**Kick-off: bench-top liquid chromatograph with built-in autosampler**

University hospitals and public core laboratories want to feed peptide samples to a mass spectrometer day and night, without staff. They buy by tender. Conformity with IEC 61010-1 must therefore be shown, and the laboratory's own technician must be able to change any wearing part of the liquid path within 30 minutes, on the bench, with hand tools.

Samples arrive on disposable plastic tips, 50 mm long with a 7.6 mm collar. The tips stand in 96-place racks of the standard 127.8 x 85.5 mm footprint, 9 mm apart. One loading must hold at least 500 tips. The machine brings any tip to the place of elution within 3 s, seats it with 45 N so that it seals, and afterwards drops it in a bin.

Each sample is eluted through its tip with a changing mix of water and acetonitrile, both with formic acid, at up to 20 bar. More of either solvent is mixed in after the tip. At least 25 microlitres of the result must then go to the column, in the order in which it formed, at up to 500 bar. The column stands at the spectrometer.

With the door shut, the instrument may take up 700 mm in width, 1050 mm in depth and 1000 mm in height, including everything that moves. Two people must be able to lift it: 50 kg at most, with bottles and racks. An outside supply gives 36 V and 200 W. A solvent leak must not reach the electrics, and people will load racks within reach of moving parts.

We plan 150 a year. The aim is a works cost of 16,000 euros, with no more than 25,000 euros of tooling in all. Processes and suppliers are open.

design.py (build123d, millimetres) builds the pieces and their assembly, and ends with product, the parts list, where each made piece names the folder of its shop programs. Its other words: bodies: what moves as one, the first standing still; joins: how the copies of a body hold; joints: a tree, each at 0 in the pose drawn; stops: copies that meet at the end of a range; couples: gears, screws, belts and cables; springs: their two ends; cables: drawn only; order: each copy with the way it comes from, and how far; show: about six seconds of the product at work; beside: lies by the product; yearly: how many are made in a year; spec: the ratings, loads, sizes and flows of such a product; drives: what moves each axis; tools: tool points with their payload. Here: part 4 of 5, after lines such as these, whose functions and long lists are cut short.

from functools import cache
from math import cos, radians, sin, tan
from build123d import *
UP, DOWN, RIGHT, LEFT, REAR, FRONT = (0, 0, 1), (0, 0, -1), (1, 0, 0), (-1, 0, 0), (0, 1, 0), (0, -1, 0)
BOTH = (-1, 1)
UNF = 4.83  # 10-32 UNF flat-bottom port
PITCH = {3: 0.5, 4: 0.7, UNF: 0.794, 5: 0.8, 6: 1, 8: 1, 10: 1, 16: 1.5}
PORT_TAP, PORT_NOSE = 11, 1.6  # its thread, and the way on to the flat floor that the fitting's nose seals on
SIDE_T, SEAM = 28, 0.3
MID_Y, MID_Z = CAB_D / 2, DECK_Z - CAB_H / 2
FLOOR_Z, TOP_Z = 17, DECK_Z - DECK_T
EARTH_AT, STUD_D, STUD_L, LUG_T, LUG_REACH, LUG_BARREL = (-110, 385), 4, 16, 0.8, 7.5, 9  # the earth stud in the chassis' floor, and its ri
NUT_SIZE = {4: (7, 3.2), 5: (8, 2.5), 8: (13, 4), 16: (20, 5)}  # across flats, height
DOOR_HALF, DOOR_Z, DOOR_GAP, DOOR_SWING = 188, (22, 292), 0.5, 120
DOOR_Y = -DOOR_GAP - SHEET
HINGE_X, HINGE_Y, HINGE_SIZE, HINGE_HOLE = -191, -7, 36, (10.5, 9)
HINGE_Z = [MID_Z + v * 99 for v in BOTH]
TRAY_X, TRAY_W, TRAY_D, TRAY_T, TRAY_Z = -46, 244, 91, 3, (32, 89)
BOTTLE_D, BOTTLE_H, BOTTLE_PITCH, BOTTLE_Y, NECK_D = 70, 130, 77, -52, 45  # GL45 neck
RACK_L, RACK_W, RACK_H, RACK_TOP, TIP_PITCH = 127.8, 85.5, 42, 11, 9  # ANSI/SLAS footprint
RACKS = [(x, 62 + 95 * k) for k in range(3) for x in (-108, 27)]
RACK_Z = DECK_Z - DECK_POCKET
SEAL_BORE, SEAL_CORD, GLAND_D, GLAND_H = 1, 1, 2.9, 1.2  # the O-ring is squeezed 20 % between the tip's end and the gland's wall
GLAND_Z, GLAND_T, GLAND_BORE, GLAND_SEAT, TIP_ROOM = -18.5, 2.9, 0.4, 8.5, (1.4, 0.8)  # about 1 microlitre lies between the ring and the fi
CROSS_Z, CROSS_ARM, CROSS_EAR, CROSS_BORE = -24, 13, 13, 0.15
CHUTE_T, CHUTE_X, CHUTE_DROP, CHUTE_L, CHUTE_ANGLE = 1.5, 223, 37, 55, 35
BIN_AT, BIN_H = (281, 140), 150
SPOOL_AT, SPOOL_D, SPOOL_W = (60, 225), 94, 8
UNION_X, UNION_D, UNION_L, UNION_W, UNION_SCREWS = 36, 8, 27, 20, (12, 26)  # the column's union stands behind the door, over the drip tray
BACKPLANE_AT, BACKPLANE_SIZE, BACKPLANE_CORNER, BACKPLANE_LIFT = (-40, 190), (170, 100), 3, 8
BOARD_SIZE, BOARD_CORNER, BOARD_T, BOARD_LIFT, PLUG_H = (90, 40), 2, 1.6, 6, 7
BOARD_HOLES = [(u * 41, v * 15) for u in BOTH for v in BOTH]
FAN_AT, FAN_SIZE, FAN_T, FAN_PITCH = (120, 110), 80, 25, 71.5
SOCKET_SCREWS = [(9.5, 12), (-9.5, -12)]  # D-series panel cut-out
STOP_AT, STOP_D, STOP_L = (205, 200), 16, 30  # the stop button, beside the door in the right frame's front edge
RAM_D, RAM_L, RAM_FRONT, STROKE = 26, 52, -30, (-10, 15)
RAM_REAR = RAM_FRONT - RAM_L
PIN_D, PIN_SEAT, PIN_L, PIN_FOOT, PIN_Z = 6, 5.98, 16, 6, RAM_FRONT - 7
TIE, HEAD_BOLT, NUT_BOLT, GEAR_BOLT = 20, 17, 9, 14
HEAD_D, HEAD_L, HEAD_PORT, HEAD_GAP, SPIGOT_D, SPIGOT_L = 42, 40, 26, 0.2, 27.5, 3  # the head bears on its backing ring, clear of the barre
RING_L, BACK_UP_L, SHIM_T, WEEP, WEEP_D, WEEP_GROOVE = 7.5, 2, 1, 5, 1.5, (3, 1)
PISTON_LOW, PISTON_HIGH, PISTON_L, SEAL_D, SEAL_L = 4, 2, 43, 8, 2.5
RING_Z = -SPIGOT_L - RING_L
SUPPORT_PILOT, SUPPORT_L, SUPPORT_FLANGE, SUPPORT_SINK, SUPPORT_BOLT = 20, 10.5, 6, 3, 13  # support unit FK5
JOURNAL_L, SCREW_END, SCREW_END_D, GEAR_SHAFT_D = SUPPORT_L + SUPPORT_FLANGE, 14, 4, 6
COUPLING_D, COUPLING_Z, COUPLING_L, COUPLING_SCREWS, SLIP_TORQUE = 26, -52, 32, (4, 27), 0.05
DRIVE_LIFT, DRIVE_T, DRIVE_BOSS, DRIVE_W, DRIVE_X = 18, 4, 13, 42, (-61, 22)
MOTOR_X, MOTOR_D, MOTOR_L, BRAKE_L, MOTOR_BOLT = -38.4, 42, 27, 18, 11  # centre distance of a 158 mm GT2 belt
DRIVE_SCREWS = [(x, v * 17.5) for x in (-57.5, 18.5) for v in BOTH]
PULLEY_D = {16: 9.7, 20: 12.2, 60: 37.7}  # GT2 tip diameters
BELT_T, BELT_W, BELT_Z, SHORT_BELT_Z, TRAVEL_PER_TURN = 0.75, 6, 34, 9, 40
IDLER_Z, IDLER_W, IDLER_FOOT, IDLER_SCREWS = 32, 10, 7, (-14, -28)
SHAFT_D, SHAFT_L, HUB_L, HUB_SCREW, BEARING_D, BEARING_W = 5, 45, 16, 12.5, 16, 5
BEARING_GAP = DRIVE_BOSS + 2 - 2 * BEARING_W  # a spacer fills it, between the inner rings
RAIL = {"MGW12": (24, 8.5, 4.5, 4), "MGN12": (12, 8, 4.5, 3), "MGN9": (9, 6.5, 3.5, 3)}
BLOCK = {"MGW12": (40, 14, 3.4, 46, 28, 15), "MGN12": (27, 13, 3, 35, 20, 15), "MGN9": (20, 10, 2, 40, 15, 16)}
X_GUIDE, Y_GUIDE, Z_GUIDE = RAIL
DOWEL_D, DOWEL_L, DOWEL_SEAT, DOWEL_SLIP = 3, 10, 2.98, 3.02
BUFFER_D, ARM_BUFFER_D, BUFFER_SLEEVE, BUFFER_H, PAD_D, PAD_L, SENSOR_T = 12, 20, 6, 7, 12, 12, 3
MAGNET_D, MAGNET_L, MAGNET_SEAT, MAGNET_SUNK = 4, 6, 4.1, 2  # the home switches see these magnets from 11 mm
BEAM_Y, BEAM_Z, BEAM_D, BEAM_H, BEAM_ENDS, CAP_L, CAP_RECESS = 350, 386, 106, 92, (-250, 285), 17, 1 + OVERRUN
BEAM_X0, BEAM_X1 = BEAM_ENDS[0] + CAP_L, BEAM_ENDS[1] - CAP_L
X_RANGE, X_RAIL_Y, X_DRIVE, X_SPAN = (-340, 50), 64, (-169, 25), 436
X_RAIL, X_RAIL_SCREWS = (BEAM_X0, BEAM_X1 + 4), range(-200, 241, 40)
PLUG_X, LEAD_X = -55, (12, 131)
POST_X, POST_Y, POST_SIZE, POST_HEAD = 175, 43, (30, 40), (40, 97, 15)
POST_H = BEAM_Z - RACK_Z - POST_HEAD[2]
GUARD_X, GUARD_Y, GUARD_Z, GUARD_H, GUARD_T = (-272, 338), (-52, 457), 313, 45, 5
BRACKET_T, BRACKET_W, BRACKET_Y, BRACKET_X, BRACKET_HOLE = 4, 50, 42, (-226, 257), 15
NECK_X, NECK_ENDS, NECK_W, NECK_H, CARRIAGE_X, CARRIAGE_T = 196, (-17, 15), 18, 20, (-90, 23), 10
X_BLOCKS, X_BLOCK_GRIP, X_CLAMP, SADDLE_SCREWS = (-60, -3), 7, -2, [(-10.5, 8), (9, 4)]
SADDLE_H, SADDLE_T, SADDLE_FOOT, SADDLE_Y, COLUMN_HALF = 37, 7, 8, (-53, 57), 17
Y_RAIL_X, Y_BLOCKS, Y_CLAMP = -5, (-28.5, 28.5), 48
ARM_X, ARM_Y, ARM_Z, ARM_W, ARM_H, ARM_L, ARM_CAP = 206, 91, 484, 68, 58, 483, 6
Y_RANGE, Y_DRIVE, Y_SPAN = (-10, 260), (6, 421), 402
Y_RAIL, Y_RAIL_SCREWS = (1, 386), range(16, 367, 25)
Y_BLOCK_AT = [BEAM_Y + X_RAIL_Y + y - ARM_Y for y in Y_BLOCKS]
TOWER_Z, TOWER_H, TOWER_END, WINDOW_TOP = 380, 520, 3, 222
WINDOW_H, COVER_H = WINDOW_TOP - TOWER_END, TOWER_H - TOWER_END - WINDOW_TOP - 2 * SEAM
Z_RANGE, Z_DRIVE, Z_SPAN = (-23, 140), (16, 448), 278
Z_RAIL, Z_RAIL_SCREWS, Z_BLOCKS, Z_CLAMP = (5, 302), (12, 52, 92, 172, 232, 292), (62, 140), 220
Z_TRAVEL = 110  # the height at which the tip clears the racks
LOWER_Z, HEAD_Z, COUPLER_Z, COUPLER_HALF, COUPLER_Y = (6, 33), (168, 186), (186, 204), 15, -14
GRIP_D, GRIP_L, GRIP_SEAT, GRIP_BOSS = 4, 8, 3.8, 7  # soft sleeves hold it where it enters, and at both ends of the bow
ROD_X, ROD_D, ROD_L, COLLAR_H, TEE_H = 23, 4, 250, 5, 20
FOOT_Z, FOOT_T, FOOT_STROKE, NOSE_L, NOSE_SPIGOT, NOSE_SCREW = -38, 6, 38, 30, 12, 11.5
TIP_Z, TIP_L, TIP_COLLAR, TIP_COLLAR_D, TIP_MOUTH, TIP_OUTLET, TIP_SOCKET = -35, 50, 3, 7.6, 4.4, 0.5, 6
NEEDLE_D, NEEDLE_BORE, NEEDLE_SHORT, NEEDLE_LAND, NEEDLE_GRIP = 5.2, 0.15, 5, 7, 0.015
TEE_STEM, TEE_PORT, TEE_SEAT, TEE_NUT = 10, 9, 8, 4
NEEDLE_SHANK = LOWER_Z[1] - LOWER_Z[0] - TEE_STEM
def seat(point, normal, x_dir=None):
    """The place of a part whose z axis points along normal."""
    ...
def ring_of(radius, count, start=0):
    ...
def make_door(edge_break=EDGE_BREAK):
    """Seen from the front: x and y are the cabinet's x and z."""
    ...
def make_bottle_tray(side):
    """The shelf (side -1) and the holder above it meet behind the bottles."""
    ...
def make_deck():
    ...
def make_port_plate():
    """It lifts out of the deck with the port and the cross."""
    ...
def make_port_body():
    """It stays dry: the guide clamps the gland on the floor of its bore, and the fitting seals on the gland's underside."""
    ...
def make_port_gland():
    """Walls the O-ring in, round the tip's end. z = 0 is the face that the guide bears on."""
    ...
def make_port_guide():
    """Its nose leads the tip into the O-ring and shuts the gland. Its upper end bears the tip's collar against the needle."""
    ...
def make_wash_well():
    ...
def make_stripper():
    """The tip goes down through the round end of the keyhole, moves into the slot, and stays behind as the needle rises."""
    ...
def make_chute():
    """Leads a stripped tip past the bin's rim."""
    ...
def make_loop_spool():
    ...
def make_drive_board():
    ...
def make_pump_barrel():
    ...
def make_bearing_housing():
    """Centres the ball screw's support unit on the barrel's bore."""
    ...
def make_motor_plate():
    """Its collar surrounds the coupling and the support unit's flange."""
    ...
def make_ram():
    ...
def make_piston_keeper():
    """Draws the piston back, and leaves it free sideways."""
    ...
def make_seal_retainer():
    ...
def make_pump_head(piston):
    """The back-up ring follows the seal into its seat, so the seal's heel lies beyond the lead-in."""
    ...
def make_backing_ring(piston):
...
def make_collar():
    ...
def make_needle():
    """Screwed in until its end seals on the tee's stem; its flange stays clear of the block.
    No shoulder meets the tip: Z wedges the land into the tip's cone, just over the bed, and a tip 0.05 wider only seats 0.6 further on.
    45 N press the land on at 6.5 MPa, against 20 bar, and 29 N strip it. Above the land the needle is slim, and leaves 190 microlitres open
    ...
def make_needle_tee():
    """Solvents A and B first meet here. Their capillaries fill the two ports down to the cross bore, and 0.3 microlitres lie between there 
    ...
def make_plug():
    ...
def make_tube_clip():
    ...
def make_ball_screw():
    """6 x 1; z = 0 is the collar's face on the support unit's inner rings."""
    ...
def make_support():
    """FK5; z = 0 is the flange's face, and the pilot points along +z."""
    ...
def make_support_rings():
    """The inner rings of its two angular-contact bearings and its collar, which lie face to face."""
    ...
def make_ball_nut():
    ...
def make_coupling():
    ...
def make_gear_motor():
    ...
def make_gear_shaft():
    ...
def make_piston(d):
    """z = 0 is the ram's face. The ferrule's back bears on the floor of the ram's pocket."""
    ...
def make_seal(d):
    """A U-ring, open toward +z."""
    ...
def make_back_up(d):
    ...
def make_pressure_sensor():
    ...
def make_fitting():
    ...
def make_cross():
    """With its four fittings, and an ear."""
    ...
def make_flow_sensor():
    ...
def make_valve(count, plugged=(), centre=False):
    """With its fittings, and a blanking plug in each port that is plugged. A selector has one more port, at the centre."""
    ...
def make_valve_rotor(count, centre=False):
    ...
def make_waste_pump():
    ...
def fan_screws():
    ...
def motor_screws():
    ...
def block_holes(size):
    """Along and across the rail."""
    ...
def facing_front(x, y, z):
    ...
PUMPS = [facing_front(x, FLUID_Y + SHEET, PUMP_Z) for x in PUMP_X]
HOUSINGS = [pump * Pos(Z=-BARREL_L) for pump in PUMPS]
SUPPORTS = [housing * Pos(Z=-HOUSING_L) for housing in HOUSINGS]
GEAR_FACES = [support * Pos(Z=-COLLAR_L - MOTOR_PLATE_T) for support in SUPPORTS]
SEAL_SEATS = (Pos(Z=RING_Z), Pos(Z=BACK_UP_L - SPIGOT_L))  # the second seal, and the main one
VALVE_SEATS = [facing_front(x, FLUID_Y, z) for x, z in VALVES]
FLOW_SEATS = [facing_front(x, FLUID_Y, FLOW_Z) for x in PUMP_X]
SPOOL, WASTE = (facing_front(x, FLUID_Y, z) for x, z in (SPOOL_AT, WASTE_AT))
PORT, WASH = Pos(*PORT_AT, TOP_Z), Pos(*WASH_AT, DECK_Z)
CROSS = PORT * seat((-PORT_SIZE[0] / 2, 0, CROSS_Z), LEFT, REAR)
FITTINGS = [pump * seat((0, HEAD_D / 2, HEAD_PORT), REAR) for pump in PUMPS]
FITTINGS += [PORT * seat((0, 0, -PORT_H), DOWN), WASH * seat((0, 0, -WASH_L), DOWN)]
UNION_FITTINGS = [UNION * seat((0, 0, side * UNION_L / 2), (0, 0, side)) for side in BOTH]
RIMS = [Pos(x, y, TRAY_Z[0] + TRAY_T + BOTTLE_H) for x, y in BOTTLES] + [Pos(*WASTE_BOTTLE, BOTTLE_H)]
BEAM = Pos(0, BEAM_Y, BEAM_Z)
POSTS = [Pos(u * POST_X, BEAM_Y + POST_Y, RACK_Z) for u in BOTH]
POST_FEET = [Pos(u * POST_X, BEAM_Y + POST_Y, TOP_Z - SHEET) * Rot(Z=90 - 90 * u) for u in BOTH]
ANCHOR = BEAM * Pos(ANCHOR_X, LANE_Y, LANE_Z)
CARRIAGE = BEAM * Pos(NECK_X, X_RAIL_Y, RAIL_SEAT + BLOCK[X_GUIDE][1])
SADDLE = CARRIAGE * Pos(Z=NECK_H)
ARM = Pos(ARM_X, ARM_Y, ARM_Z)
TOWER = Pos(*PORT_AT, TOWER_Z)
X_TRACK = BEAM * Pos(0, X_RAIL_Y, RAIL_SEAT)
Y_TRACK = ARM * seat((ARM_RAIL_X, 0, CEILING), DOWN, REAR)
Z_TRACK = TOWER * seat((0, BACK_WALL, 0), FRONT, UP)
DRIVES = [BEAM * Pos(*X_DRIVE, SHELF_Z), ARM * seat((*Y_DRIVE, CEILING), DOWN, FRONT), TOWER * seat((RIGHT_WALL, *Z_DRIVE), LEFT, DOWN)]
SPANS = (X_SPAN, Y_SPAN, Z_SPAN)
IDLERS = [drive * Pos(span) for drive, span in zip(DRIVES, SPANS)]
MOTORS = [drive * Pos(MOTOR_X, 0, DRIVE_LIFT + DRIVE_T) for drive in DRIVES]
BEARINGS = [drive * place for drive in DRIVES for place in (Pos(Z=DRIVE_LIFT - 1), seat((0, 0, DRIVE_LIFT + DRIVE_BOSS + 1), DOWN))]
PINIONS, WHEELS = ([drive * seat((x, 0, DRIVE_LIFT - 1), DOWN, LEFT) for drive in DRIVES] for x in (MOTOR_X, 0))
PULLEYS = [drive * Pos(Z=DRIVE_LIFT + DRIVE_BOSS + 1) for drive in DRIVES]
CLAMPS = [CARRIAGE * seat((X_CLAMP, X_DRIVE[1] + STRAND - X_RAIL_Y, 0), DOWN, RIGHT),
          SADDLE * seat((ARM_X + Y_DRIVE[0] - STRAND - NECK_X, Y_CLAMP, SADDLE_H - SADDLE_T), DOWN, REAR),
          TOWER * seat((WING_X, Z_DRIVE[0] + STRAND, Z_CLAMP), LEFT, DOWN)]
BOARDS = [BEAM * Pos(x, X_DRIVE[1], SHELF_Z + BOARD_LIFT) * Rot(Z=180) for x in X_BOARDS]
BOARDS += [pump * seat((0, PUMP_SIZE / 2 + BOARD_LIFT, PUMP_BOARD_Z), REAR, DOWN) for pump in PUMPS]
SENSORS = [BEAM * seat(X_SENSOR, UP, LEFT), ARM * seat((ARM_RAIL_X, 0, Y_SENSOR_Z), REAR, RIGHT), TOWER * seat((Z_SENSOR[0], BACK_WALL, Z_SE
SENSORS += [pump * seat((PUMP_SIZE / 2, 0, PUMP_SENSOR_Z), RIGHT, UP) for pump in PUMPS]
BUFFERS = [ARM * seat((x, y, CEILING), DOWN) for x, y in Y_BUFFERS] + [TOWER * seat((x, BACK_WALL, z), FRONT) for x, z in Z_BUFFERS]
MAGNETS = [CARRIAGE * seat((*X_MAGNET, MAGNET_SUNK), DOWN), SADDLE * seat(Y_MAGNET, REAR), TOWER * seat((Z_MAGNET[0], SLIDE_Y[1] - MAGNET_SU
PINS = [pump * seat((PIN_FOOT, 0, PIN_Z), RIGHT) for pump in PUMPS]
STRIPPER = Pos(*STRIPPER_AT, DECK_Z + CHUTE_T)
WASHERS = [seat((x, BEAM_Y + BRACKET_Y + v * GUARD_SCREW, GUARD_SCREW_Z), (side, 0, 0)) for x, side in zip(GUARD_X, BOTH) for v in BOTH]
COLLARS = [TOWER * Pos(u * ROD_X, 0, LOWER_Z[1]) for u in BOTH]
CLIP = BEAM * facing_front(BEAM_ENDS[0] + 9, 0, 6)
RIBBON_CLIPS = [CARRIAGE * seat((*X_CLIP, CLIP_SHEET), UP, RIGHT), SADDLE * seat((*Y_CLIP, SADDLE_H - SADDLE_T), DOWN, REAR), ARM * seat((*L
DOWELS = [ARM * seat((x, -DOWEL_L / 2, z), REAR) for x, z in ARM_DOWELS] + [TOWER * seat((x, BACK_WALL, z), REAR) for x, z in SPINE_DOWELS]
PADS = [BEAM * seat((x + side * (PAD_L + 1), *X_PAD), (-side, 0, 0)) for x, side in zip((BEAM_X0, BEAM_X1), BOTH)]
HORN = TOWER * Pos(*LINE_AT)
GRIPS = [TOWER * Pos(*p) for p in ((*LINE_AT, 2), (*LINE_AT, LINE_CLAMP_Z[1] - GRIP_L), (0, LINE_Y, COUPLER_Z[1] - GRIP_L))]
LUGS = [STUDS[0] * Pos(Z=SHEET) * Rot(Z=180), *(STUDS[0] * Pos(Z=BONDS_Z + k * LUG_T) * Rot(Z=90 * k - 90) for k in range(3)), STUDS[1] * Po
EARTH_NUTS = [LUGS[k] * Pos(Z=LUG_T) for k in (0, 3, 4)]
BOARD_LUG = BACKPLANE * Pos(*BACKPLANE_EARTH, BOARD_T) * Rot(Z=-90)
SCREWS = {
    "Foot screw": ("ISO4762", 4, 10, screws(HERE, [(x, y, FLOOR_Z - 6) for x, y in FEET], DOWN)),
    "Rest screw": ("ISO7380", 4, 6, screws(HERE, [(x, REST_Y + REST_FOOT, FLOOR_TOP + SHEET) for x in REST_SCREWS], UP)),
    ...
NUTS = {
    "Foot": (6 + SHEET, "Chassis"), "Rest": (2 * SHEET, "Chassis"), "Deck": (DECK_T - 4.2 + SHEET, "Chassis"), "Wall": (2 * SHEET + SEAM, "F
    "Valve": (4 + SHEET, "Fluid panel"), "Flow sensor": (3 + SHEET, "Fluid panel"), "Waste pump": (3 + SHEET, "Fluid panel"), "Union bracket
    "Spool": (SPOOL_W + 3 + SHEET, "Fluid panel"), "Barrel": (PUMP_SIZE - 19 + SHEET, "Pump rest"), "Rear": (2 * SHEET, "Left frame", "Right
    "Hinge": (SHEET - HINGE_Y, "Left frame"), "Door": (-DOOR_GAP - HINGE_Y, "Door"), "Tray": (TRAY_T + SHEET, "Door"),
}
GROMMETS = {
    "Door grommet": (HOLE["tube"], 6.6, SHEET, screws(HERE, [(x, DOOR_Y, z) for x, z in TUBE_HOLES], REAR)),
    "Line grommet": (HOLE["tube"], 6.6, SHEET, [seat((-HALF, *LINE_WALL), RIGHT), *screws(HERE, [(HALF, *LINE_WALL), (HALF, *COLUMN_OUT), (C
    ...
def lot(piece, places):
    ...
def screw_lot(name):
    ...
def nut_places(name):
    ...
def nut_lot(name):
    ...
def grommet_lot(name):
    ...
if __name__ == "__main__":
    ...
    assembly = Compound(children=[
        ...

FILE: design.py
        *lot(make_lug(STUD_D), LUGS),  # Earth lug
        *lot(make_nut(STUD_D), EARTH_NUTS),  # Earth nut
        BOARD_LUG * make_lug(3),  # Board lug-1
        # door and bottles; the fourth takes the waste
        facing_front(0, -DOOR_GAP, 0) * make_door(),  # Door-1
        *lot(make_hinge_leaf(-1), [Pos(HINGE_X, HINGE_Y, z) for z in HINGE_Z]),  # Fixed leaf
        *lot(make_hinge_leaf(1), [Pos(HINGE_X, HINGE_Y, z) for z in HINGE_Z]),  # Door leaf
        Pos(TRAY_X, DOOR_Y) * make_bottle_tray(-1),  # Bottle shelf-1
        Pos(TRAY_X, DOOR_Y) * make_bottle_tray(1),  # Bottle holder-1
        *lot(make_bottle(), [rim * Pos(Z=-BOTTLE_H) for rim in RIMS]),  # Bottle
        RIMS[0] * make_bottle_cap(57, 30, 16),  # Blue cap-1
        *lot(make_bottle_cap(54, 26, 36), RIMS[1:]),  # Red cap
        *lot(make_cap_insert(2, False), RIMS[::3]),  # Plain insert
        RIMS[1] * make_cap_insert(2, True),  # Twin insert-1
        RIMS[2] * make_cap_insert(1, True),  # Single insert-1
        # deck
        Pos(Z=TOP_Z) * make_deck(),  # Deck-1
        *lot(make_rack_box(), [Pos(x, y, RACK_Z) for x, y in RACKS]),  # Rack box
        *lot(make_rack_top(), [Pos(x, y, RACK_Z + RACK_H) for x, y in RACKS]),  # Rack top
        Pos(Z=TOP_Z) * make_port_plate(),  # Port plate-1
        PORT * make_port_body(),  # Port body-1
        PORT * Pos(Z=GLAND_Z) * make_port_gland(),  # Port gland-1
        PORT * Pos(Z=GLAND_Z - GLAND_H / 2) * make_port_seal(),  # Port seal-1
        PORT * make_port_guide(),  # Port guide-1
        CROSS * make_cross(),  # Mixing cross-1
        WASH * make_wash_well(),  # Wash well-1
        STRIPPER * make_stripper(),  # Stripper-1
        STRIPPER * Pos(Z=-CHUTE_T) * make_chute(),  # Tip chute-1
        Pos(*BIN_AT) * make_bin(),  # Bin-1
        # pumps A to D, then the high-pressure pump
        *lot(make_pump_barrel(), PUMPS),  # Pump barrel
        *lot(make_bearing_housing(), HOUSINGS),  # Bearing housing
        *lot(make_motor_plate(), GEAR_FACES),  # Motor plate
        *lot(make_gear_motor(), GEAR_FACES),  # Pump motor
        *lot(make_gear_shaft(), GEAR_FACES),  # Pump motor shaft
        *lot(make_coupling(), [housing * Pos(Z=COUPLING_Z) for housing in HOUSINGS]),  # Coupling
        *lot(make_support(), SUPPORTS),  # Support unit
        *lot(make_support_rings(), SUPPORTS),  # Support rings
        *lot(make_ball_screw(), [support * Pos(Z=SUPPORT_L) for support in SUPPORTS]),  # Ball screw
        *lot(make_nut(5), [support * seat((0, 0, -SUPPORT_FLANGE), DOWN) for support in SUPPORTS]),  # Lock nut, thread lock
        *lot(make_ball_nut(), [pump * Pos(Z=RAM_REAR) for pump in PUMPS]),  # Ball nut
        *lot(make_ram(), [pump * Pos(Z=RAM_FRONT) for pump in PUMPS]),  # Ram
        *lot(make_sleeve(PIN_D, 0, PIN_L), PINS),  # Guide pin
        *lot(make_sleeve(MAGNET_D, 0, 2), [place * Pos(Z=PIN_L) for place in PINS]),  # Pump magnet
        *lot(make_piston(PISTON_LOW), [pump * Pos(Z=RAM_FRONT) for pump in PUMPS[:4]]),  # Low-pressure piston
        PUMPS[4] * Pos(Z=RAM_FRONT) * make_piston(PISTON_HIGH),  # High-pressure piston-1
        *lot(make_piston_keeper(), [pump * Pos(Z=RAM_FRONT) for pump in PUMPS]),  # Piston keeper
        *lot(make_seal_retainer(), [pump * Pos(Z=RING_Z - SHIM_T) for pump in PUMPS]),  # Seal retainer
        *lot(make_backing_ring(PISTON_LOW), [pump * Pos(Z=RING_Z) for pump in PUMPS[:4]]),  # Low-pressure ring
        PUMPS[4] * Pos(Z=RING_Z) * make_backing_ring(PISTON_HIGH),  # High-pressure ring-1
        *lot(make_back_up(PISTON_LOW), [pump * Pos(Z=-SPIGOT_L) for pump in PUMPS[:4]]),  # Low-pressure back-up
        PUMPS[4] * Pos(Z=-SPIGOT_L) * make_back_up(PISTON_HIGH),  # High-pressure back-up-1
        *lot(make_seal(PISTON_LOW), [pump * place for pump in PUMPS[:4] for place in SEAL_SEATS]),  # Low-pressure seal
        *lot(make_seal(PISTON_HIGH), [PUMPS[4] * place for place in SEAL_SEATS]),  # High-pressure seal
        *lot(make_pump_head(PISTON_LOW), PUMPS[:4]),  # Low-pressure head
        PUMPS[4] * make_pump_head(PISTON_HIGH),  # High-pressure head-1
        *lot(make_pressure_sensor(), [pump * Pos(Z=HEAD_L) for pump in PUMPS[:4]]),  # Pressure sensor
        PUMPS[4] * Pos(Z=HEAD_L) * make_pressure_sensor(),  # High-pressure sensor-1
        *lot(make_fitting(), FITTINGS[:-1] + UNION_FITTINGS),  # Fitting
        FITTINGS[-1] * make_fitting(),  # Drain fitting-1
        *lot(make_flow_sensor(), FLOW_SEATS[:4]),  # Flow sensor
        FLOW_SEATS[4] * make_flow_sensor(),  # High-pressure flow sensor-1
        VALVE_SEATS[0] * make_valve(12),  # Solvent valve-1
        VALVE_SEATS[0] * make_valve_rotor(12),  # Solvent valve rotor-1
        VALVE_SEATS[1] * make_valve(6),  # Loop valve-1
        VALVE_SEATS[1] * make_valve_rotor(6),  # Loop valve rotor-1
        VALVE_SEATS[2] * make_valve(6, plugged=(3, 4, 5), centre=True),  # Refill valve-1
        VALVE_SEATS[2] * make_valve_rotor(6, centre=True),  # Refill valve rotor-1
        SPOOL * make_loop_spool(),  # Loop spool-1
        SPOOL * make_sleeve(SPOOL_D + 1, SPOOL_D + 0.1, SPOOL_W - 0.1),  # Storage loop-1
        WASTE * make_waste_pump(),  # Waste pump-1
        # what the axes share: X, Y, Z, then the pumps
        *lot(make_bearing_outer(), BEARINGS),  # Bearing outer ring
        *lot(make_sleeve(8.5, SHAFT_D, BEARING_W), BEARINGS),  # Bearing inner ring
        *lot(make_sleeve(7, SHAFT_D + 0.1, BEARING_GAP), [place * Pos(Z=BEARING_W) for place in BEARINGS[::2]]),  # Bearing spacer
        *lot(make_drive_board(), BOARDS),  # Drive board
        *lot(make_spacer(BOARD_LIFT), [board * Pos(u, v, -BOARD_LIFT) for board in BOARDS for u, v in BOARD_HOLES]),  # Board spacer
        *lot(make_sensor(), SENSORS),  # Home switch
        *lot(make_drive_block(), [drive * Pos(Z=DRIVE_LIFT) for drive in DRIVES]),  # Drive block
        *lot(make_spacer(DRIVE_LIFT), [drive * Pos(x, y) for drive in DRIVES for x, y in DRIVE_SCREWS]),  # Drive spacer
        *lot(make_motor(MOTOR_L), MOTORS[:2]),  # Axis motor
        *lot(make_motor_rotor(), MOTORS[:2]),  # Axis rotor
        MOTORS[2] * make_motor(MOTOR_L + BRAKE_L),  # Brake motor-1
        MOTORS[2] * make_motor_rotor(),  # Brake motor rotor-1
        *lot(make_pulley(16), PINIONS),  # Motor pinion
        *lot(make_pulley(60, flanged=False), WHEELS),  # Reduction pulley
        *lot(make_pulley(20), PULLEYS),  # Drive pulley
        *lot(make_pulley_shaft(), [drive * Pos(Z=2) for drive in DRIVES]),  # Pulley shaft
        *lot(make_belt(MOTOR_X, PULLEY_D[60], PULLEY_D[16]), [drive * Pos(Z=SHORT_BELT_Z) for drive in DRIVES]),  # Reduction belt
        *lot(make_idler_bracket(), IDLERS),  # Idler bracket
        *lot(make_idler(), [idler * Pos(Z=IDLER_Z) for idler in IDLERS]),  # Idler
        *lot(make_idler_race(), [idler * Pos(Z=IDLER_Z) for idler in IDLERS]),  # Idler race
        *lot(make_belt_clamp(), CLAMPS),  # Belt clamp
        *lot(make_ribbon_clip(), RIBBON_CLIPS),  # Ribbon clip
        *lot(make_sleeve(ARM_BUFFER_D, BUFFER_SLEEVE, BUFFER_H), BUFFERS[:2]),  # Arm buffer
        *lot(make_sleeve(BUFFER_D, BUFFER_SLEEVE, BUFFER_H), BUFFERS[2:]),  # End buffer
        *lot(make_sleeve(BUFFER_SLEEVE, 4.2, BUFFER_H), BUFFERS),  # Buffer sleeve
        *lot(make_sleeve(MAGNET_D, 0, MAGNET_L), MAGNETS),  # Axis magnet
        # X
        *lot(make_post_foot(), POST_FEET),  # Post foot
        *lot(make_post(), POSTS),  # Post
        *lot(make_post_head(), [post * Pos(Z=POST_H) for post in POSTS]),  # Post head
        BEAM * make_beam(),  # Beam-1
        BEAM * Pos(BEAM_X0) * make_beam_cap(-1),  # Left beam cap-1
        BEAM * Pos(BEAM_X1) * make_beam_cap(1),  # Right beam cap-1
        BEAM * Pos(Z=BEAM_H) * make_beam_cover(-1),  # Beam cover-1
        BEAM * Pos(Z=BEAM_H) * make_beam_cover(1),  # Rear beam cover-1
        ANCHOR * make_ribbon_anchor(),  # Ribbon anchor-1
        *lot(make_sleeve(PAD_D, 0, PAD_L), PADS),  # Buffer pad
        BEAM * Pos(PLUG_X, POST_Y) * make_plug(),  # Sampler plug-1
        CLIP * make_tube_clip(),  # Tube clip-1
        X_TRACK * make_rail(X_GUIDE, X_RAIL, X_RAIL_SCREWS),  # X rail-1
        *lot(make_rail_block(X_GUIDE), [X_TRACK * Pos(NECK_X + x) for x in X_BLOCKS]),  # X block
        DRIVES[0] * Pos(Z=BELT_Z) * make_belt(X_SPAN, PULLEY_D[20], PULLEY_D[20]),  # X belt-1
        CARRIAGE * make_x_carriage(),  # X carriage-1
        SADDLE * make_saddle(),  # Saddle-1
        BEAM * Pos(BRACKET_X[0], BRACKET_Y) * make_guard_bracket(-1),  # Left guard bracket-1
        BEAM * Pos(BRACKET_X[1], BRACKET_Y) * make_guard_bracket(1),  # Right guard bracket-1
        Pos(Z=GUARD_Z) * make_guard(),  # Guard-1
        *lot(make_guard_bush(), WASHERS),  # Guard washer
        # Y
        ARM * make_arm(),  # Arm-1
        ARM * facing_front(0, ARM_L + ARM_CAP, 0) * make_arm_cap(),  # Arm cap-1
        ARM * facing_front(0, 0, 0) * make_tower_mount(),  # Tower mount-1
        *lot(make_sleeve(DOWEL_D, 0, DOWEL_L), DOWELS),  # Dowel
        Y_TRACK * make_rail(Y_GUIDE, Y_RAIL, Y_RAIL_SCREWS),  # Y rail-1
        *lot(make_rail_block(Y_GUIDE), [Y_TRACK * Pos(y) for y in Y_BLOCK_AT]),  # Y block
        DRIVES[1] * Pos(Z=BELT_Z) * make_belt(Y_SPAN, PULLEY_D[20], PULLEY_D[20]),  # Y belt-1
        ARM * make_idler_cover(),  # Idler cover-1
        ARM * make_drive_cover(),  # Drive cover-1
        # Z and the tool
        TOWER * make_spine(),  # Tower spine-1
        TOWER * make_tower_frame(),  # Tower frame-1
        HORN * make_line_horn(),  # Line horn-1
        TOWER * make_line_clamp(),  # Line clamp-1
        *lot(make_sleeve(GRIP_D, 1, GRIP_L), GRIPS),  # Line sleeve
        TOWER * Pos(Z=TOWER_END) * make_tower_skin(WINDOW_H),  # Tower window-1
        TOWER * Pos(Z=WINDOW_TOP) * make_tower_skin(COVER_H),  # Tower cover-1
        TOWER * Pos(Z=TOWER_H - TOWER_END) * make_tower_cap(),  # Tower cap-1
        Z_TRACK * make_rail(Z_GUIDE, Z_RAIL, range(Z_RAIL_SCREWS[0], Z_RAIL[1], 20)),  # Z rail-1
        *lot(make_rail_block(Z_GUIDE), [Z_TRACK * Pos(z) for z in Z_BLOCKS]),  # Z block
        DRIVES[2] * Pos(Z=BELT_Z) * make_belt(Z_SPAN, PULLEY_D[20], PULLEY_D[20]),  # Z belt-1
        TOWER * make_z_slide(),  # Z slide-1
        TOWER * make_needle_block(),  # Needle block-1
        TOWER * make_tool_head(),  # Tool head-1
        TOWER * make_tool_coupling(),  # Tool coupling-1
        TOWER * Pos(Z=LOWER_Z[0]) * make_needle(),  # Needle-1
        TOWER * Pos(Z=LOWER_Z[1]) * make_needle_tee(),  # Needle tee-1
        TOWER * Pos(Z=LOWER_Z[1] + TEE_H - 5) * make_sleeve(6, 4, HEAD_Z[1] - LOWER_Z[1] - TEE_H + 5),  # Tool stem-1
        TOWER * Pos(Z=TIP_Z) * make_tip(),  # Tip-1
        TOWER * Pos(Z=FOOT_Z) * make_foot_bar(),  # Foot bar-1
        TOWER * Pos(Z=FOOT_Z) * make_foot_nose(),  # Foot nose-1
        *lot(make_sleeve(ROD_D, 0, ROD_L), [TOWER * Pos(u * ROD_X, 0, FOOT_Z) for u in BOTH]),  # Foot rod
        *lot(make_collar(), COLLARS),  # Rod collar
        *lot(make_foot_spring(), [collar * Pos(Z=COLLAR_H) for collar in COLLARS]),  # Foot spring
        # nuts
        *nut_lot("Foot"),  # Foot nut
        *nut_lot("Rest"),  # Rest nut
        *nut_lot("Deck"),  # Deck nut
        *nut_lot("Wall"),  # Wall nut
        *nut_lot("Valve"),  # Valve nut
        *nut_lot("Flow sensor"),  # Flow sensor nut
        *nut_lot("Waste pump"),  # Waste pump nut
        *nut_lot("Union bracket"),  # Union bracket nut
        *nut_lot("Spool"),  # Spool nut
        *nut_lot("Barrel"),  # Barrel nut
        *nut_lot("Rear"),  # Rear nut
        *nut_lot("Hinge"),  # Hinge nut
        *nut_lot("Door"),  # Door nut
        *nut_lot("Tray"),  # Tray nut
        # grommets
        *grommet_lot("Door grommet"),  # Door grommet
        *grommet_lot("Line grommet"),  # Line grommet
        *grommet_lot("Frame grommet"),  # Frame grommet
        *grommet_lot("Panel grommet"),  # Panel grommet
        *grommet_lot("Bulkhead grommet"),  # Bulkhead grommet
        *grommet_lot("Supply grommet"),  # Supply grommet
        *grommet_lot("Deck grommet"),  # Deck grommet
        *grommet_lot("Beam grommet"),  # Beam grommet
        *grommet_lot("Shelf grommet"),  # Shelf grommet
        *grommet_lot("Tower grommet"),  # Tower grommet
        # screws
        *screw_lot("Foot screw"),  # Foot screw
        *screw_lot("Rest screw"),  # Rest screw
        *screw_lot("Wall screw"),  # Wall screw
        *screw_lot("Frame screw"),  # Frame screw
        *screw_lot("Panel screw"),  # Panel screw
        *screw_lot("Rear screw"),  # Rear screw
        *screw_lot("Fan screw"),  # Fan screw
        *screw_lot("Socket screw"),  # Socket screw
        *screw_lot("Backplane screw"),  # Backplane screw
        *screw_lot("Deck screw"),  # Deck screw
        *screw_lot("Plate screw"),  # Plate screw
        *screw_lot("Port screw"),  # Port screw
        *screw_lot("Cross screw"),  # Cross screw
        *screw_lot("Wash screw"),  # Wash screw
        *screw_lot("Stripper screw"),  # Stripper screw
        *screw_lot("Hinge screw"),  # Hinge screw
        *screw_lot("Door screw"),  # Door screw
        *screw_lot("Tray screw"),  # Tray screw
        *screw_lot("Valve screw"),  # Valve screw
        *screw_lot("Flow sensor screw"),  # Flow sensor screw
        *screw_lot("Waste pump screw"),  # Waste pump screw
        *screw_lot("Union bracket screw"),  # Union bracket screw
        *screw_lot("Spool screw"),  # Spool screw
        *screw_lot("Nut screw"),  # Nut screw
        *screw_lot("Keeper screw"),  # Keeper screw
        *screw_lot("Support screw"),  # Support screw
        *screw_lot("Gearbox screw"),  # Gearbox screw
        *screw_lot("Tie bolt"),  # Tie bolt
        *screw_lot("Coupling screw, thread lock"),  # Coupling screw, thread lock
        *screw_lot("Pump screw"),  # Pump screw
        *screw_lot("Barrel screw"),  # Barrel screw
        *screw_lot("Head bolt"),  # Head bolt
        *screw_lot("Board screw"),  # Board screw
        *screw_lot("Sensor screw"),  # Sensor screw
        *screw_lot("Post foot screw"),  # Post foot screw
        *screw_lot("Post bolt"),  # Post bolt
        *screw_lot("Beam screw"),  # Beam screw
        *screw_lot("Rear beam screw"),  # Rear beam screw
        *screw_lot("Beam cap screw"),  # Beam cap screw
        *screw_lot("Beam cover screw"),  # Beam cover screw
        *screw_lot("Anchor screw"),  # Anchor screw
        *screw_lot("Earth screw"),  # Earth screw
        *screw_lot("Nip cover screw"),  # Nip cover screw
        *screw_lot("Horn screw"),  # Horn screw
        *screw_lot("Line clamp screw"),  # Line clamp screw
        *screw_lot("Clip screw"),  # Clip screw
        *screw_lot("Bracket screw"),  # Bracket screw
        *screw_lot("Guard screw"),  # Guard screw
        *screw_lot("Motor screw, thread lock"),  # Motor screw, thread lock
        *screw_lot("Pulley screw, thread lock"),  # Pulley screw, thread lock
        *screw_lot("Drive screw"),  # Drive screw
        *screw_lot("Idler screw, thread lock"),  # Idler screw, thread lock
        *screw_lot("Tension screw, thread lock"),  # Tension screw, thread lock
        *screw_lot("Clamp screw"),  # Clamp screw
        *screw_lot("X rail screw"),  # X rail screw
        *screw_lot("Y rail screw"),  # Y rail screw
        *screw_lot("Z rail screw"),  # Z rail screw
        *screw_lot("X block screw"),  # X block screw
        *screw_lot("Y block screw"),  # Y block screw
        *screw_lot("Z block screw"),  # Z block screw
        *screw_lot("Saddle screw"),  # Saddle screw
        *screw_lot("Buffer screw"),  # Buffer screw
        *screw_lot("Mount screw"),  # Mount screw
        *screw_lot("Arm cap screw"),  # Arm cap screw
        *screw_lot("Spine screw"),  # Spine screw
        *screw_lot("Tower frame screw"),  # Tower frame screw
        *screw_lot("Tower cap screw"),  # Tower cap screw
        *screw_lot("Needle block screw"),  # Needle block screw
        *screw_lot("Tool coupling screw"),  # Tool coupling screw
        *screw_lot("Tool head screw"),  # Tool head screw
        *screw_lot("Nose screw"),  # Nose screw
        *screw_lot("Collar screw, thread lock"),  # Collar screw, thread lock
    ])


# ---------------------------------------------------------------- the product

AXES, PUMP_NAMES = "XYZ", ("pump A", "pump B", "pump C", "pump D", "high-pressure pump")
VALVE_NAMES = ("solvent valve", "loop valve", "refill valve")
MOTOR_PARTS = [("Axis motor-1", "Axis rotor-1"), ("Axis motor-2", "Axis rotor-2"), ("Brake motor-1", "Brake motor rotor-1")]

VALVE_PARTS = [(f"{name.capitalize()}-1", f"{name.capitalize()} rotor-1") for name in VALVE_NAMES]
CAPS, INSERTS = ("Blue cap-1", "Red cap-1", "Red cap-2", "Red cap-3"), ("Plain insert-1", "Twin insert-1", "Single insert-1", "Plain insert-2")


def each(name, count=1, k=0):
    """The k-th set of count copies."""
    return [f"{name}-{k * count + i + 1}" for i in range(count)]


def one(*names):
    return [f"{name}-1" for name in names]


def every(*names):
    return [copy for name in names for copy in each(name, len(SCREWS[name][3]))]


def wet(name, k, count=1):
    """The copies of a wetted part in pump k."""
    return each(f"Low-pressure {name}", count, k) if k < 4 else each(f"High-pressure {name}", count)


def nuts_in(sheet):
    """Each nut that is pressed into a sheet, with its place."""
    for name, (_, *sheets) in NUTS.items():
        places = nut_places(name)
        for k, place in enumerate(places):
            if sheets[k * len(sheets) // len(places)] == sheet:
                yield f"{name} nut-{k + 1}", place


def point(frame, *local):
    return tuple(round(v, 2) for v in (frame * Pos(*local)).position)


def way_of(frame, way=UP):
    return tuple(round(v, 3) + 0.0 for v in ((frame * Pos(*way)).position - frame.position).normalized())


def made(name, material, finish):
    return {name: {"folder": name.lower().replace(" ", "_").replace("-", "_"), "material": material, "finish": finish}}


def bought(name, what, material=None, finish=None, grams=None, **more):
    given = {"material": material, "finish": finish, "grams": grams, **more}
    return {name: {"bought": what, **{key: value for key, value in given.items() if value}}}


def thread(d, start, end, male=False, pitch=None):
    return {"male": male, "d": d, "pitch": pitch or PITCH[d], "from": start, "to": end}


def tapped(d, points, z0, z1):
    return [thread(d, (x, y, z0), (x, y, z1)) for x, y in points]


def spacer_threads(length):
    return [thread(3, (0, 0, 0), (0, 0, -5), True), thread(3, (0, 0, length), (0, 0, max(length - 7, 1)))]


ALLOY, SHEET_ALLOY, PROFILE, STEEL, STAINLESS, INERT, ACETAL = ("aluminium 6061-T6", "aluminium 5052-H32", "aluminium 6063-T6", "steel DC01",
                                                                "stainless steel 304", "stainless steel 316", "acetal (POM)")
ORANGE, WHITE, GREY, ANODISED, DARK = "#d8500f paint", "#eceef0 paint", "#8d8e92 paint", "aluminium", "#1c1c1e paint"
HINGE = "polyamide surface hinge 36 x 36 with 120 degree stop"
AXIS_MOTOR = "flat brushless servo motor 42 mm, 36 V 50 W, 0.09 N m, with Hall sensors and encoder with index"
BRAKE_MOTOR = AXIS_MOTOR + " and holding brake 0.1 N m"
PUMP_MOTOR = "NEMA 17 stepper motor 36 V 1 A, 0.26 N m, with 27:1 planetary gearbox and encoder with index"
SOLVENT_VALVE, SIX_PORT = (f"{kind}, with 36 V 20 W geared servo actuator and encoder" for kind in ("rotary valve, 12 ports, 350 bar", "UHPLC rotary valve, 6 ports, 1000 bar"))
REFILL_VALVE = "UHPLC rotary selector valve, 1000 bar, 6 ports round a common one, three plugged, with 36 V 20 W geared servo actuator and encoder"
SUPPORT = "ball screw support unit FK5, two preloaded angular-contact ball bearings, 1 kN axial"
BEARING, IDLER, BALL_SCREW, RACK = "flanged ball bearing F625ZZ", "GT2 idler with ball bearings, 12 x 5", "ball screw 6 x 1 with flanged nut", "rack for 96 tips"
PULLEY_THREAD = [thread(3, (0, SHAFT_D / 2, HUB_SCREW), (0, 6.5, HUB_SCREW))]
MOTOR_THREADS = tapped(3, [(x - MOTOR_X, y) for x, y in motor_screws()], 0, 5)
NECK_THREAD = [thread(NECK_D, (0, 0, 2), (0, 0, -20), pitch=4)]
SCREW_FINISH = {"Hinge screw": "blackened steel", "Door screw": "blackened steel", "Frame screw": ORANGE}
LOW_BAR = 250  # the rating of a low-pressure pump's seals and sensors
PISTONS = (("Low", PISTON_LOW, LOW_BAR), ("High", PISTON_HIGH, 1000))  # and the bar that their seals are rated for
HARD_CLINCH = ("hardened stainless steel 420", "stainless steel")  # nuts and studs that are clinched into the stainless fluid panel must be harder than it

PIECES = [
    *(made(name, STEEL, GREY) for name in ("Chassis", "Bulkhead", "Pump rest", "Door")),
    made("Rear panel", SHEET_ALLOY, GREY),
    *(made(name, SHEET_ALLOY, ORANGE) for name in ("Left frame", "Right frame", "Side panel")),
    *(made(name, SHEET_ALLOY, WHITE) for name in ("Beam cover", "Rear beam cover", "Tower cover", "Tower frame")),
    *(made(name, SHEET_ALLOY, "#b9b9bb paint") for name in ("Bottle shelf", "Bottle holder")),
    *(made(name, STAINLESS, "stainless steel") for name in ("Fluid panel", "Tip chute", "Stripper", "Left guard bracket", "Right guard bracket", "Piston keeper", "Seal retainer",
                                                           "Union bracket")),
    *(made(name, "acrylic", "clear") for name in ("Guard", "Tower window")),
    *(made(name, PROFILE, WHITE) for name in ("Beam", "Arm", "Tower spine")),
    made("Post", PROFILE, ANODISED),
    *(made(name, "PA12", WHITE) for name in ("Left beam cap", "Right beam cap", "Arm cap", "Tower cap")),
    *(made(name, "PA12", "black plastic") for name in ("Belt clamp", "Ribbon clip", "Ribbon anchor", "Idler cover", "Drive cover", "Line horn", "Line clamp")),
    *(made(name, ALLOY, ANODISED) for name in ("Deck", "Post head", "Saddle", "Drive block", "Idler bracket", "Z slide", "Needle block",
                                               "Tool head", "Foot bar", "Pump barrel", "Bearing housing", "Motor plate", "Port plate", "Port body", "Post foot")),
    *(made(name, ALLOY, DARK) for name in ("Tower mount", "Tool coupling")),
    made("Ram", "brass C360", "brass"), made("X carriage", "steel C45", "zinc steel"),
    *(made(name, INERT, "stainless steel") for name in ("Low-pressure head", "High-pressure head", "Low-pressure ring", "High-pressure ring", "Port gland", "Port guide")),
    made("Drip tray", "HDPE", "white plastic"), made("Wash well", "PP", "#a89f8c plastic"), made("Foot nose", ACETAL, "#8e8e8a plastic"), made("Loop spool", ACETAL, "black plastic"),
    made("Foot spring", STAINLESS, "stainless steel"),
    made("Backplane", "FR4", "green plastic"), made("Drive board", "FR4", "green plastic"),
    *(bought(name, f"{standard} {'' if standard == 'TAPPING' else 'M'}{d}x{length}", finish=SCREW_FINISH.get(name, "stainless steel"))
      for name, (standard, d, length, _) in SCREWS.items()),
    bought("Frame standoff", f"STANDOFF M4x{SIDE_T}"), bought("Panel standoff", f"STANDOFF M4x{SIDE_T}"),
    bought("Backplane standoff", f"STANDOFF M3x{BACKPLANE_LIFT}"),
    *(bought(f"{name} nut", f"CLINCH M{SCREWS[f'{name} screw'][1]}", *(HARD_CLINCH if "Fluid panel" in sheets else ())) for name, (_, *sheets) in NUTS.items()),
    bought("Axis magnet", f"MAGNET {MAGNET_D}x{MAGNET_L}"), bought("Pump magnet", f"MAGNET {MAGNET_D}x2"), bought("Dowel", f"ISO2338 {DOWEL_D}x{DOWEL_L}"),
    bought("Guard washer", "nylon shoulder washer M4, shank 6 x 4.8", "PA6", "white plastic"),
    bought("Lock nut, thread lock", "ISO4035 M5"), bought("Door magnet", "MAGNET 10x3"), bought("Buffer pad", f"cellular polyurethane buffer {PAD_D} x {PAD_L}, 0.75 J", "rubber", "black rubber"),
    bought("Guide pin", "ISO2338 6x16"), bought("Union nut", "ISO4035 M8x1"), bought("Power switch", "SWITCH rocker"),
    bought("Stop button", "latching stop button for a 16 mm hole, two opening contacts", "PA6-GF30", "#c4161c plastic", threads=[thread(STOP_D, (0, 0, 0), (0, 0, -12), True)]),
    bought("Stop nut", "panel nut of the stop button", "PA6-GF30", "black plastic", threads=[thread(STOP_D, (0, 0, 0), (0, 0, NUT_SIZE[STOP_D][1]))]),
    bought("Earth stud", f"STUD M{STUD_D}x{STUD_L}", *HARD_CLINCH), bought("Earth nut", f"ISO4032 M{STUD_D}"),
    *(bought(name, f"toothed ring lug M{d}, tinned, bent 90 degrees", "brass", "nickel") for name, d in (("Earth lug", STUD_D), ("Board lug", 3))),
    bought("Line sleeve", f"slit silicone sleeve {GRIP_D} x 1 x {GRIP_L}", "silicone", "black rubber"),
    bought("Arm buffer", f"polyurethane buffer ring {ARM_BUFFER_D} x {BUFFER_SLEEVE} x {BUFFER_H}, 80 Shore A", "rubber", "black rubber"),
    bought("Pulley shaft", "ground shaft 5 h5 x 45, with a flat at each end", "stainless steel 420", "steel"), bought("Bearing spacer", "ground spacer 7 x 5.1 x 5", "steel", "steel"),
    bought("Board spacer", "hexagon spacer M3 x 6, male and female", "brass", "nickel", threads=spacer_threads(BOARD_LIFT)),
    bought("Drive spacer", "hexagon spacer M3 x 18, male and female", "steel", "zinc steel", threads=spacer_threads(DRIVE_LIFT)),
    bought("Foot", "rubber instrument foot 28 x 17, with steel washer moulded in", "rubber", "black rubber"),
    *(bought(name, f"slit rubber grommet {hole} x {bore}, for a wall of {wall}", "rubber", "black rubber") for name, (hole, bore, wall, _) in GROMMETS.items()),
    bought("Port seal", f"ORING {SEAL_BORE}x{SEAL_CORD}", "EPDM", "black rubber"),
    bought("End buffer", "polyurethane buffer ring 12 x 6 x 7", "rubber", "black rubber"), bought("Buffer sleeve", "steel spacer 6 x 4.2 x 7", "steel", "zinc steel"),
    bought("Fixed leaf", HINGE, "PA6-GF30", "black plastic"), bought("Door leaf", HINGE, "PA6-GF30", "black plastic"),
    bought("Bottle", "laboratory bottle 250 ml, GL45", "glass", "clear", 190, threads=[thread(NECK_D, (0, 0, BOTTLE_H), (0, 0, BOTTLE_H - 20), True, 4)]),
    bought("Blue cap", "open screw cap GL45", "PP", "#1460d8 plastic", threads=NECK_THREAD), bought("Red cap", "open screw cap GL45, fine ribs", "PP", "#a8121e plastic", threads=NECK_THREAD),
    bought("Plain insert", "GL45 insert, two holes", "PTFE", "white plastic"), bought("Twin insert", "GL45 insert, two ports", "PTFE", "white plastic"),
    bought("Single insert", "GL45 insert, one port", "PTFE", "white plastic"),
    bought("Rack box", RACK, "PP", "#b9ad8c plastic", prop=True), bought("Rack top", RACK, "PP", "#e9cf35 plastic", prop=True),
    bought("Tip", "disposable C18 tip", "PP", "white plastic"), bought("Bin", "laboratory waste bin 1.5 l", "PP", "#d9c400 plastic"),
    bought("Fan", "fan 80 x 25, 24 V 2 W", "PBT-GF30", "black plastic", 75, threads=tapped(4, [(x - FAN_AT[0], z - FAN_AT[1]) for x, z in fan_screws()], 0, 10)),
    *(bought(name, what, "PA6-GF30", "black plastic", 20, threads=tapped(3, SOCKET_SCREWS, 0, 4)) for name, what in (
        ("Supply socket", "D-series supply socket, 4 poles, one of them earth, 36 V 10 A"), ("Ethernet socket", "D-series RJ45 feed-through"), ("Start socket", "D-series signal socket, 2 poles"))),
    bought("Sampler plug", "M16 socket with plug, 2 poles, 36 V 7 A", "PA6-GF30", "black plastic", 22, threads=[thread(16, (0, 0, 0), (0, 0, 8), True)]),
    bought("Tube clip", "self-adhesive tube clip", "PA6", "black plastic"),
    bought("Home switch", "flat Hall home switch 20 x 8 x 3, 3.3 V, 3 mT", "PBT-GF30", "black plastic"),
    bought("Pump motor", PUMP_MOTOR, "steel", "blackened steel", 450, threads=tapped(3, ring_of(GEAR_BOLT, 4), 0, -6)), bought("Pump motor shaft", PUMP_MOTOR, "steel", "steel"),
    bought("Coupling", f"Oldham slip coupling 26 x 32, bores 4 and 6, set to {SLIP_TORQUE} N m", "aluminium", "aluminium",
           threads=[thread(3, (0, d / 2, z), (0, COUPLING_D / 2, z)) for z, d in zip(COUPLING_SCREWS, (GEAR_SHAFT_D, SCREW_END_D))]),
    bought("Support unit", SUPPORT, "steel", "blackened steel"), bought("Support rings", SUPPORT, "bearing steel 100Cr6", "steel"),
    bought("Ball screw", BALL_SCREW, "hardened steel", "steel", threads=[thread(5, (0, 0, 1 - JOURNAL_L), (0, 0, -4 - JOURNAL_L), True)]), bought("Ball nut", BALL_SCREW, "hardened steel", "steel"),
    *(bought(f"{side}-pressure piston", f"sapphire piston {d} mm in a floating ferrule", "ceramic", "white plastic") for side, d, _ in PISTONS),
    *(bought(f"{side}-pressure back-up", f"PEEK back-up ring {d} x 8 x 2", "plastic", "#b9a77c plastic") for side, d, _ in PISTONS),
    *(bought(f"{side}-pressure seal", f"spring-loaded PTFE U-seal {d} x 8 x 2.5, {bar} bar", "PTFE", "#d9a441 plastic", flexible=True) for side, d, bar in PISTONS),
    *(bought(name, f"flush pressure sensor M8 x 1 with PEEK face seal, titanium, 0 to {bar} bar, 3.3 V", "titanium", "stainless steel", 16, threads=[thread(8, (0, 0, 0.5), (0, 0, -7), True)])
      for name, bar in (("Pressure sensor", LOW_BAR), ("High-pressure sensor", 1000))),
    bought("Fitting", "10-32 fitting with PEEK face seal, 1000 bar", INERT, "stainless steel", threads=[thread(UNF, (0, 0, 2), (0, 0, 0.8 - PORT_TAP), True)]),
    bought("Drain fitting", "10-32 flangeless fitting, PEEK", "plastic", "#b9a77c plastic", threads=[thread(UNF, (0, 0, 2), (0, 0, 0.8 - PORT_TAP), True)]),
    bought("Mixing cross", f"PEEK micro cross with fittings, bore {CROSS_BORE}, 275 bar", "plastic", "#b9a77c plastic"),
    bought("Column union", f"bulkhead union M8 x 1, two 10-32 ports, bore {CROSS_BORE}, 1000 bar", INERT, "stainless steel",
           threads=[thread(UNION_D, (0, 0, 0), (0, 0, -UNION_L / 2), True), *(thread(UNF, (0, 0, v * UNION_L / 2), (0, 0, v * (UNION_L / 2 - PORT_TAP))) for v in BOTH)]),
    bought("Flow sensor", f"thermal nanoflow sensor, {LOW_BAR} bar, I2C, 3.3 V", "PBT-GF30", "black plastic", 25),
    bought("High-pressure flow sensor", "thermal nanoflow sensor for UHPLC, fused silica in a steel case, 1000 bar, I2C, 3.3 V", INERT, "stainless steel", 60),
    bought("Solvent valve", SOLVENT_VALVE, "aluminium", "stainless steel", 620), bought("Solvent valve rotor", SOLVENT_VALVE, "steel", "#b9a77c plastic"),
    bought("Loop valve", SIX_PORT, "aluminium", "stainless steel", 600), bought("Loop valve rotor", SIX_PORT, "steel", "#b9a77c plastic"),
    bought("Refill valve", REFILL_VALVE, "aluminium", "stainless steel", 600), bought("Refill valve rotor", REFILL_VALVE, "steel", "#b9a77c plastic"),
    bought("Storage loop", "coil of fused-silica capillary, 4 m x 0.1 mm bore, 31.5 microlitres, 1000 bar", "glass", "#b8862d plastic"),
    bought("Waste pump", "diaphragm liquid pump 24 V 3 W", "PP", "black plastic", 60),
    bought("Bearing outer ring", BEARING, "bearing steel 100Cr6", "steel"), bought("Bearing inner ring", BEARING, "bearing steel 100Cr6", "steel"),
    bought("Axis motor", AXIS_MOTOR, "steel", "blackened steel", 90, threads=MOTOR_THREADS), bought("Axis rotor", AXIS_MOTOR, "steel", "steel", 50),
    bought("Brake motor", BRAKE_MOTOR, "steel", "blackened steel", 180, threads=MOTOR_THREADS), bought("Brake motor rotor", BRAKE_MOTOR, "steel", "steel", 50),
    *(bought(name, f"GT2 pulley, {teeth} teeth, bore 5", "aluminium", "aluminium", threads=PULLEY_THREAD) for name, teeth in (("Motor pinion", 16), ("Reduction pulley", 60), ("Drive pulley", 20))),
    bought("Idler", IDLER, "aluminium", "aluminium"), bought("Idler race", IDLER, "steel", "steel"),
    bought("Reduction belt", "toothed belt GT2, 6 x 158", "rubber", "black rubber"),
    *(bought(f"{axis} belt", f"steel-corded toothed belt GT2, 6 x {2 * span + TRAVEL_PER_TURN}", "rubber", "black rubber") for axis, span in zip(AXES, SPANS)),
    *(bought(f"{axis} rail", f"profile rail {size}", "hardened steel", "steel") for axis, size in zip(AXES, RAIL)),
    *(bought(f"{axis} block", f"profile rail block {size}{kind}", "hardened steel", "steel", grams, threads=tapped(3, block_holes(size), BLOCK[size][1], BLOCK[size][1] - 4))
      for axis, size, kind, grams in zip(AXES, RAIL, "CCH", (71, 34, 26))),
    bought("Needle", f"zirconia needle with ground taper, bore {NEEDLE_BORE}, in M6 ferrule", "ceramic", "white plastic", threads=[thread(6, (0, 0, -0.5), (0, 0, NEEDLE_SHANK), True)]),
    bought("Needle tee", f"PEEK micro tee with M6 stem and two fittings for 0.36 capillary, bore {NEEDLE_BORE}, 275 bar", "plastic", "black plastic", threads=[thread(6, (0, 0, 0), (0, 0, -TEE_STEM), True)]),
    bought("Tool stem", "PEEK tube 6 x 4", "plastic", "#3a3a38 plastic"),
    bought("Foot rod", "ground stainless shaft 4 x 250", "stainless steel 420", "stainless steel"),
    bought("Rod collar", "shaft collar 4 x 10 x 5", "steel", "blackened steel", threads=[thread(3, (0, -2, COLLAR_H / 2), (0, -5, COLLAR_H / 2))]),
]


def drive_frame(k):
    """What stands still in belt drive k."""
    return [MOTOR_PARTS[k][0], *(copy for name, count in (
        ("Drive block", 1), ("Drive spacer", 4), ("Drive screw", 4), ("Motor screw, thread lock", 3), ("Bearing outer ring", 2), ("Reduction belt", 1),
        ("Idler bracket", 1), ("Tension screw, thread lock", 2), ("Idler race", 1), ("Idler screw, thread lock", 1), ("Home switch", 1), ("Sensor screw", 1)) for copy in each(name, count, k))]


BODIES = {
    "frame": ["Chassis-1"],
    "door": [*one("Door", "Bottle shelf", "Bottle holder"), *each("Door leaf", 2), *each("Door grommet", 3), *each("Bottle", 3), *CAPS[:3], *INSERTS[:3], *every("Door screw", "Tray screw"),
             *dict(nuts_in("Door"))],
    "carriage": [*one("X carriage", "Saddle"), *each("X block", 2), *each("Y block", 2), *each("Belt clamp", 2), *each("Clamp screw", 4), *each("Axis magnet", 2),
                 *each("Ribbon clip", 2), *each("Clip screw", 2), *every("X block screw", "Y block screw", "Saddle screw")],
    "arm": [*one("Arm", "Arm cap", "Tower mount", "Y rail", "Y belt", "Tower spine", "Tower frame", "Tower window", "Tower cover", "Tower cap", "Z rail", "Z belt"),
            *one("Idler cover", "Drive cover", "Line horn", "Line clamp"), *each("Line sleeve", 2), *every("Nip cover screw", "Horn screw", "Line clamp screw"),
            *drive_frame(1), *drive_frame(2), *each("Arm buffer", 2), *each("End buffer", 2), *each("Buffer sleeve", 4), *each("Dowel", 4), "Tower grommet-1", "Ribbon clip-3", "Clip screw-3",
            *every("Y rail screw", "Z rail screw", "Buffer screw", "Mount screw", "Arm cap screw", "Spine screw", "Tower frame screw", "Tower cap screw")],
    "slide": [*one("Z slide", "Needle block", "Tool head", "Tool coupling", "Needle", "Needle tee", "Tool stem", "Tip"), *each("Z block", 2), *each("Foot spring", 2), "Axis magnet-3", "Line sleeve-3",
              *each("Belt clamp", 1, 2), *each("Clamp screw", 2, 2), *every("Z block screw", "Needle block screw", "Tool coupling screw", "Tool head screw")],
    "foot": [*one("Foot bar", "Foot nose"), *each("Foot rod", 2), *each("Rod collar", 2), *every("Collar screw, thread lock", "Nose screw")],
}
# X and Y move with the tip lifted. Nothing drives the foot: a rack or the port pushes it up as Z goes down, and in the port the tip
JOINTS = [
    {"name": "X", "type": "slide", "on": "frame", "moves": "carriage", "at": point(X_TRACK, NECK_X, 0, 8), "axis": RIGHT, "range": X_RANGE, "after": {"Z": Z_TRAVEL}},
    {"name": "Y", "type": "slide", "on": "carriage", "moves": "arm", "at": point(SADDLE, Y_RAIL_X, 0, SADDLE_H + 8), "axis": REAR, "range": Y_RANGE, "after": {"Z": Z_TRAVEL}},
    {"name": "Z", "type": "slide", "on": "arm", "moves": "slide", "at": point(Z_TRACK, Z_BLOCKS[0], 0, 4), "axis": UP, "range": Z_RANGE, "after": {"foot": -Z_RANGE[0]}},
    {"name": "foot", "type": "slide", "on": "slide", "moves": "foot", "at": point(TOWER, ROD_X, 0, LOWER_Z[1]), "axis": UP, "range": (0, FOOT_STROKE)},
    {"name": "door", "type": "hinge", "on": "frame", "moves": "door", "at": (HINGE_X, HINGE_Y, MID_Z), "axis": DOWN, "range": (0, DOOR_SWING), "holds_by": ["Door magnet-1", "Door-1"]},
]
STOPS = [{"joint": joint, "at": at, "between": pair} for joint, at, *pair in (
    ("X", X_RANGE[0], "X carriage-1", "Buffer pad-1"), ("X", X_RANGE[1], "X carriage-1", "Buffer pad-2"),
    ("Y", Y_RANGE[1], "Saddle-1", "Arm buffer-1"), ("Y", Y_RANGE[0], "Saddle-1", "Arm buffer-2"),
    ("Z", Z_RANGE[0], "Z slide-1", "End buffer-1"), ("Z", Z_RANGE[1], "Z slide-1", "End buffer-2"),
    ("foot", 0, "Rod collar-1", "Needle block-1"), ("foot", FOOT_STROKE, "Foot bar-1", "Needle block-1"),
    ("door", 0, "Door-1", "Door magnet-1"), ("door", DOOR_SWING, "Door leaf-1", "Fixed leaf-1"))]
JOINS = [
    *([copy, f"{sheet}-1", "press"] for sheet in ("Chassis", "Fluid panel", "Bulkhead", "Pump rest", "Left frame", "Right frame", "Door") for copy, _ in nuts_in(sheet)),
    *([copy, seat_in, "glue"] for copy, seat_in in zip(each("Axis magnet", 3) + each("Pump magnet", 5), one("X carriage", "Saddle", "Z slide") + each("Guide pin", 5))),
    *([copy, "Right frame-1", "glue"] for copy in each("Door magnet", 2)),
    *([copy, "Chassis-1", "press"] for copy in each("Frame standoff", 8) + each("Panel standoff", 8)), *([copy, "Bulkhead-1", "press"] for copy in each("Backplane standoff", 6)),
    *([copy, "Bottle shelf-1", "rests"] for copy in each("Bottle", 3)), *([copy, "Deck-1", "rests"] for copy in each("Rack box", 6)),
    *(["Foot bar-1", copy, "press"] for copy in each("Foot rod", 2)), *([copy, "Tower mount-1", "press"] for copy in each("Dowel", 4)),
    *([copy, sheet, "press"] for copy, sheet in zip(each("Earth stud", 2), one("Chassis", "Fluid panel"))),
    *([copy, seat_in, "press"] for copy, seat_in in zip(each("Line sleeve", 3), one("Line horn", "Line clamp", "Tool coupling"))),
    ["Drip tray-1", "Chassis-1", "rests"], ["Power switch-1", "Rear panel-1", "snap"], ["Tip-1", "Needle-1", "press"],
    ["Buffer pad-1", "Left beam cap-1", "glue"], ["Buffer pad-2", "Right beam cap-1", "glue"], ["Tube clip-1", "Left beam cap-1", "glue"],
]
COUPLES, POWERED = [], []
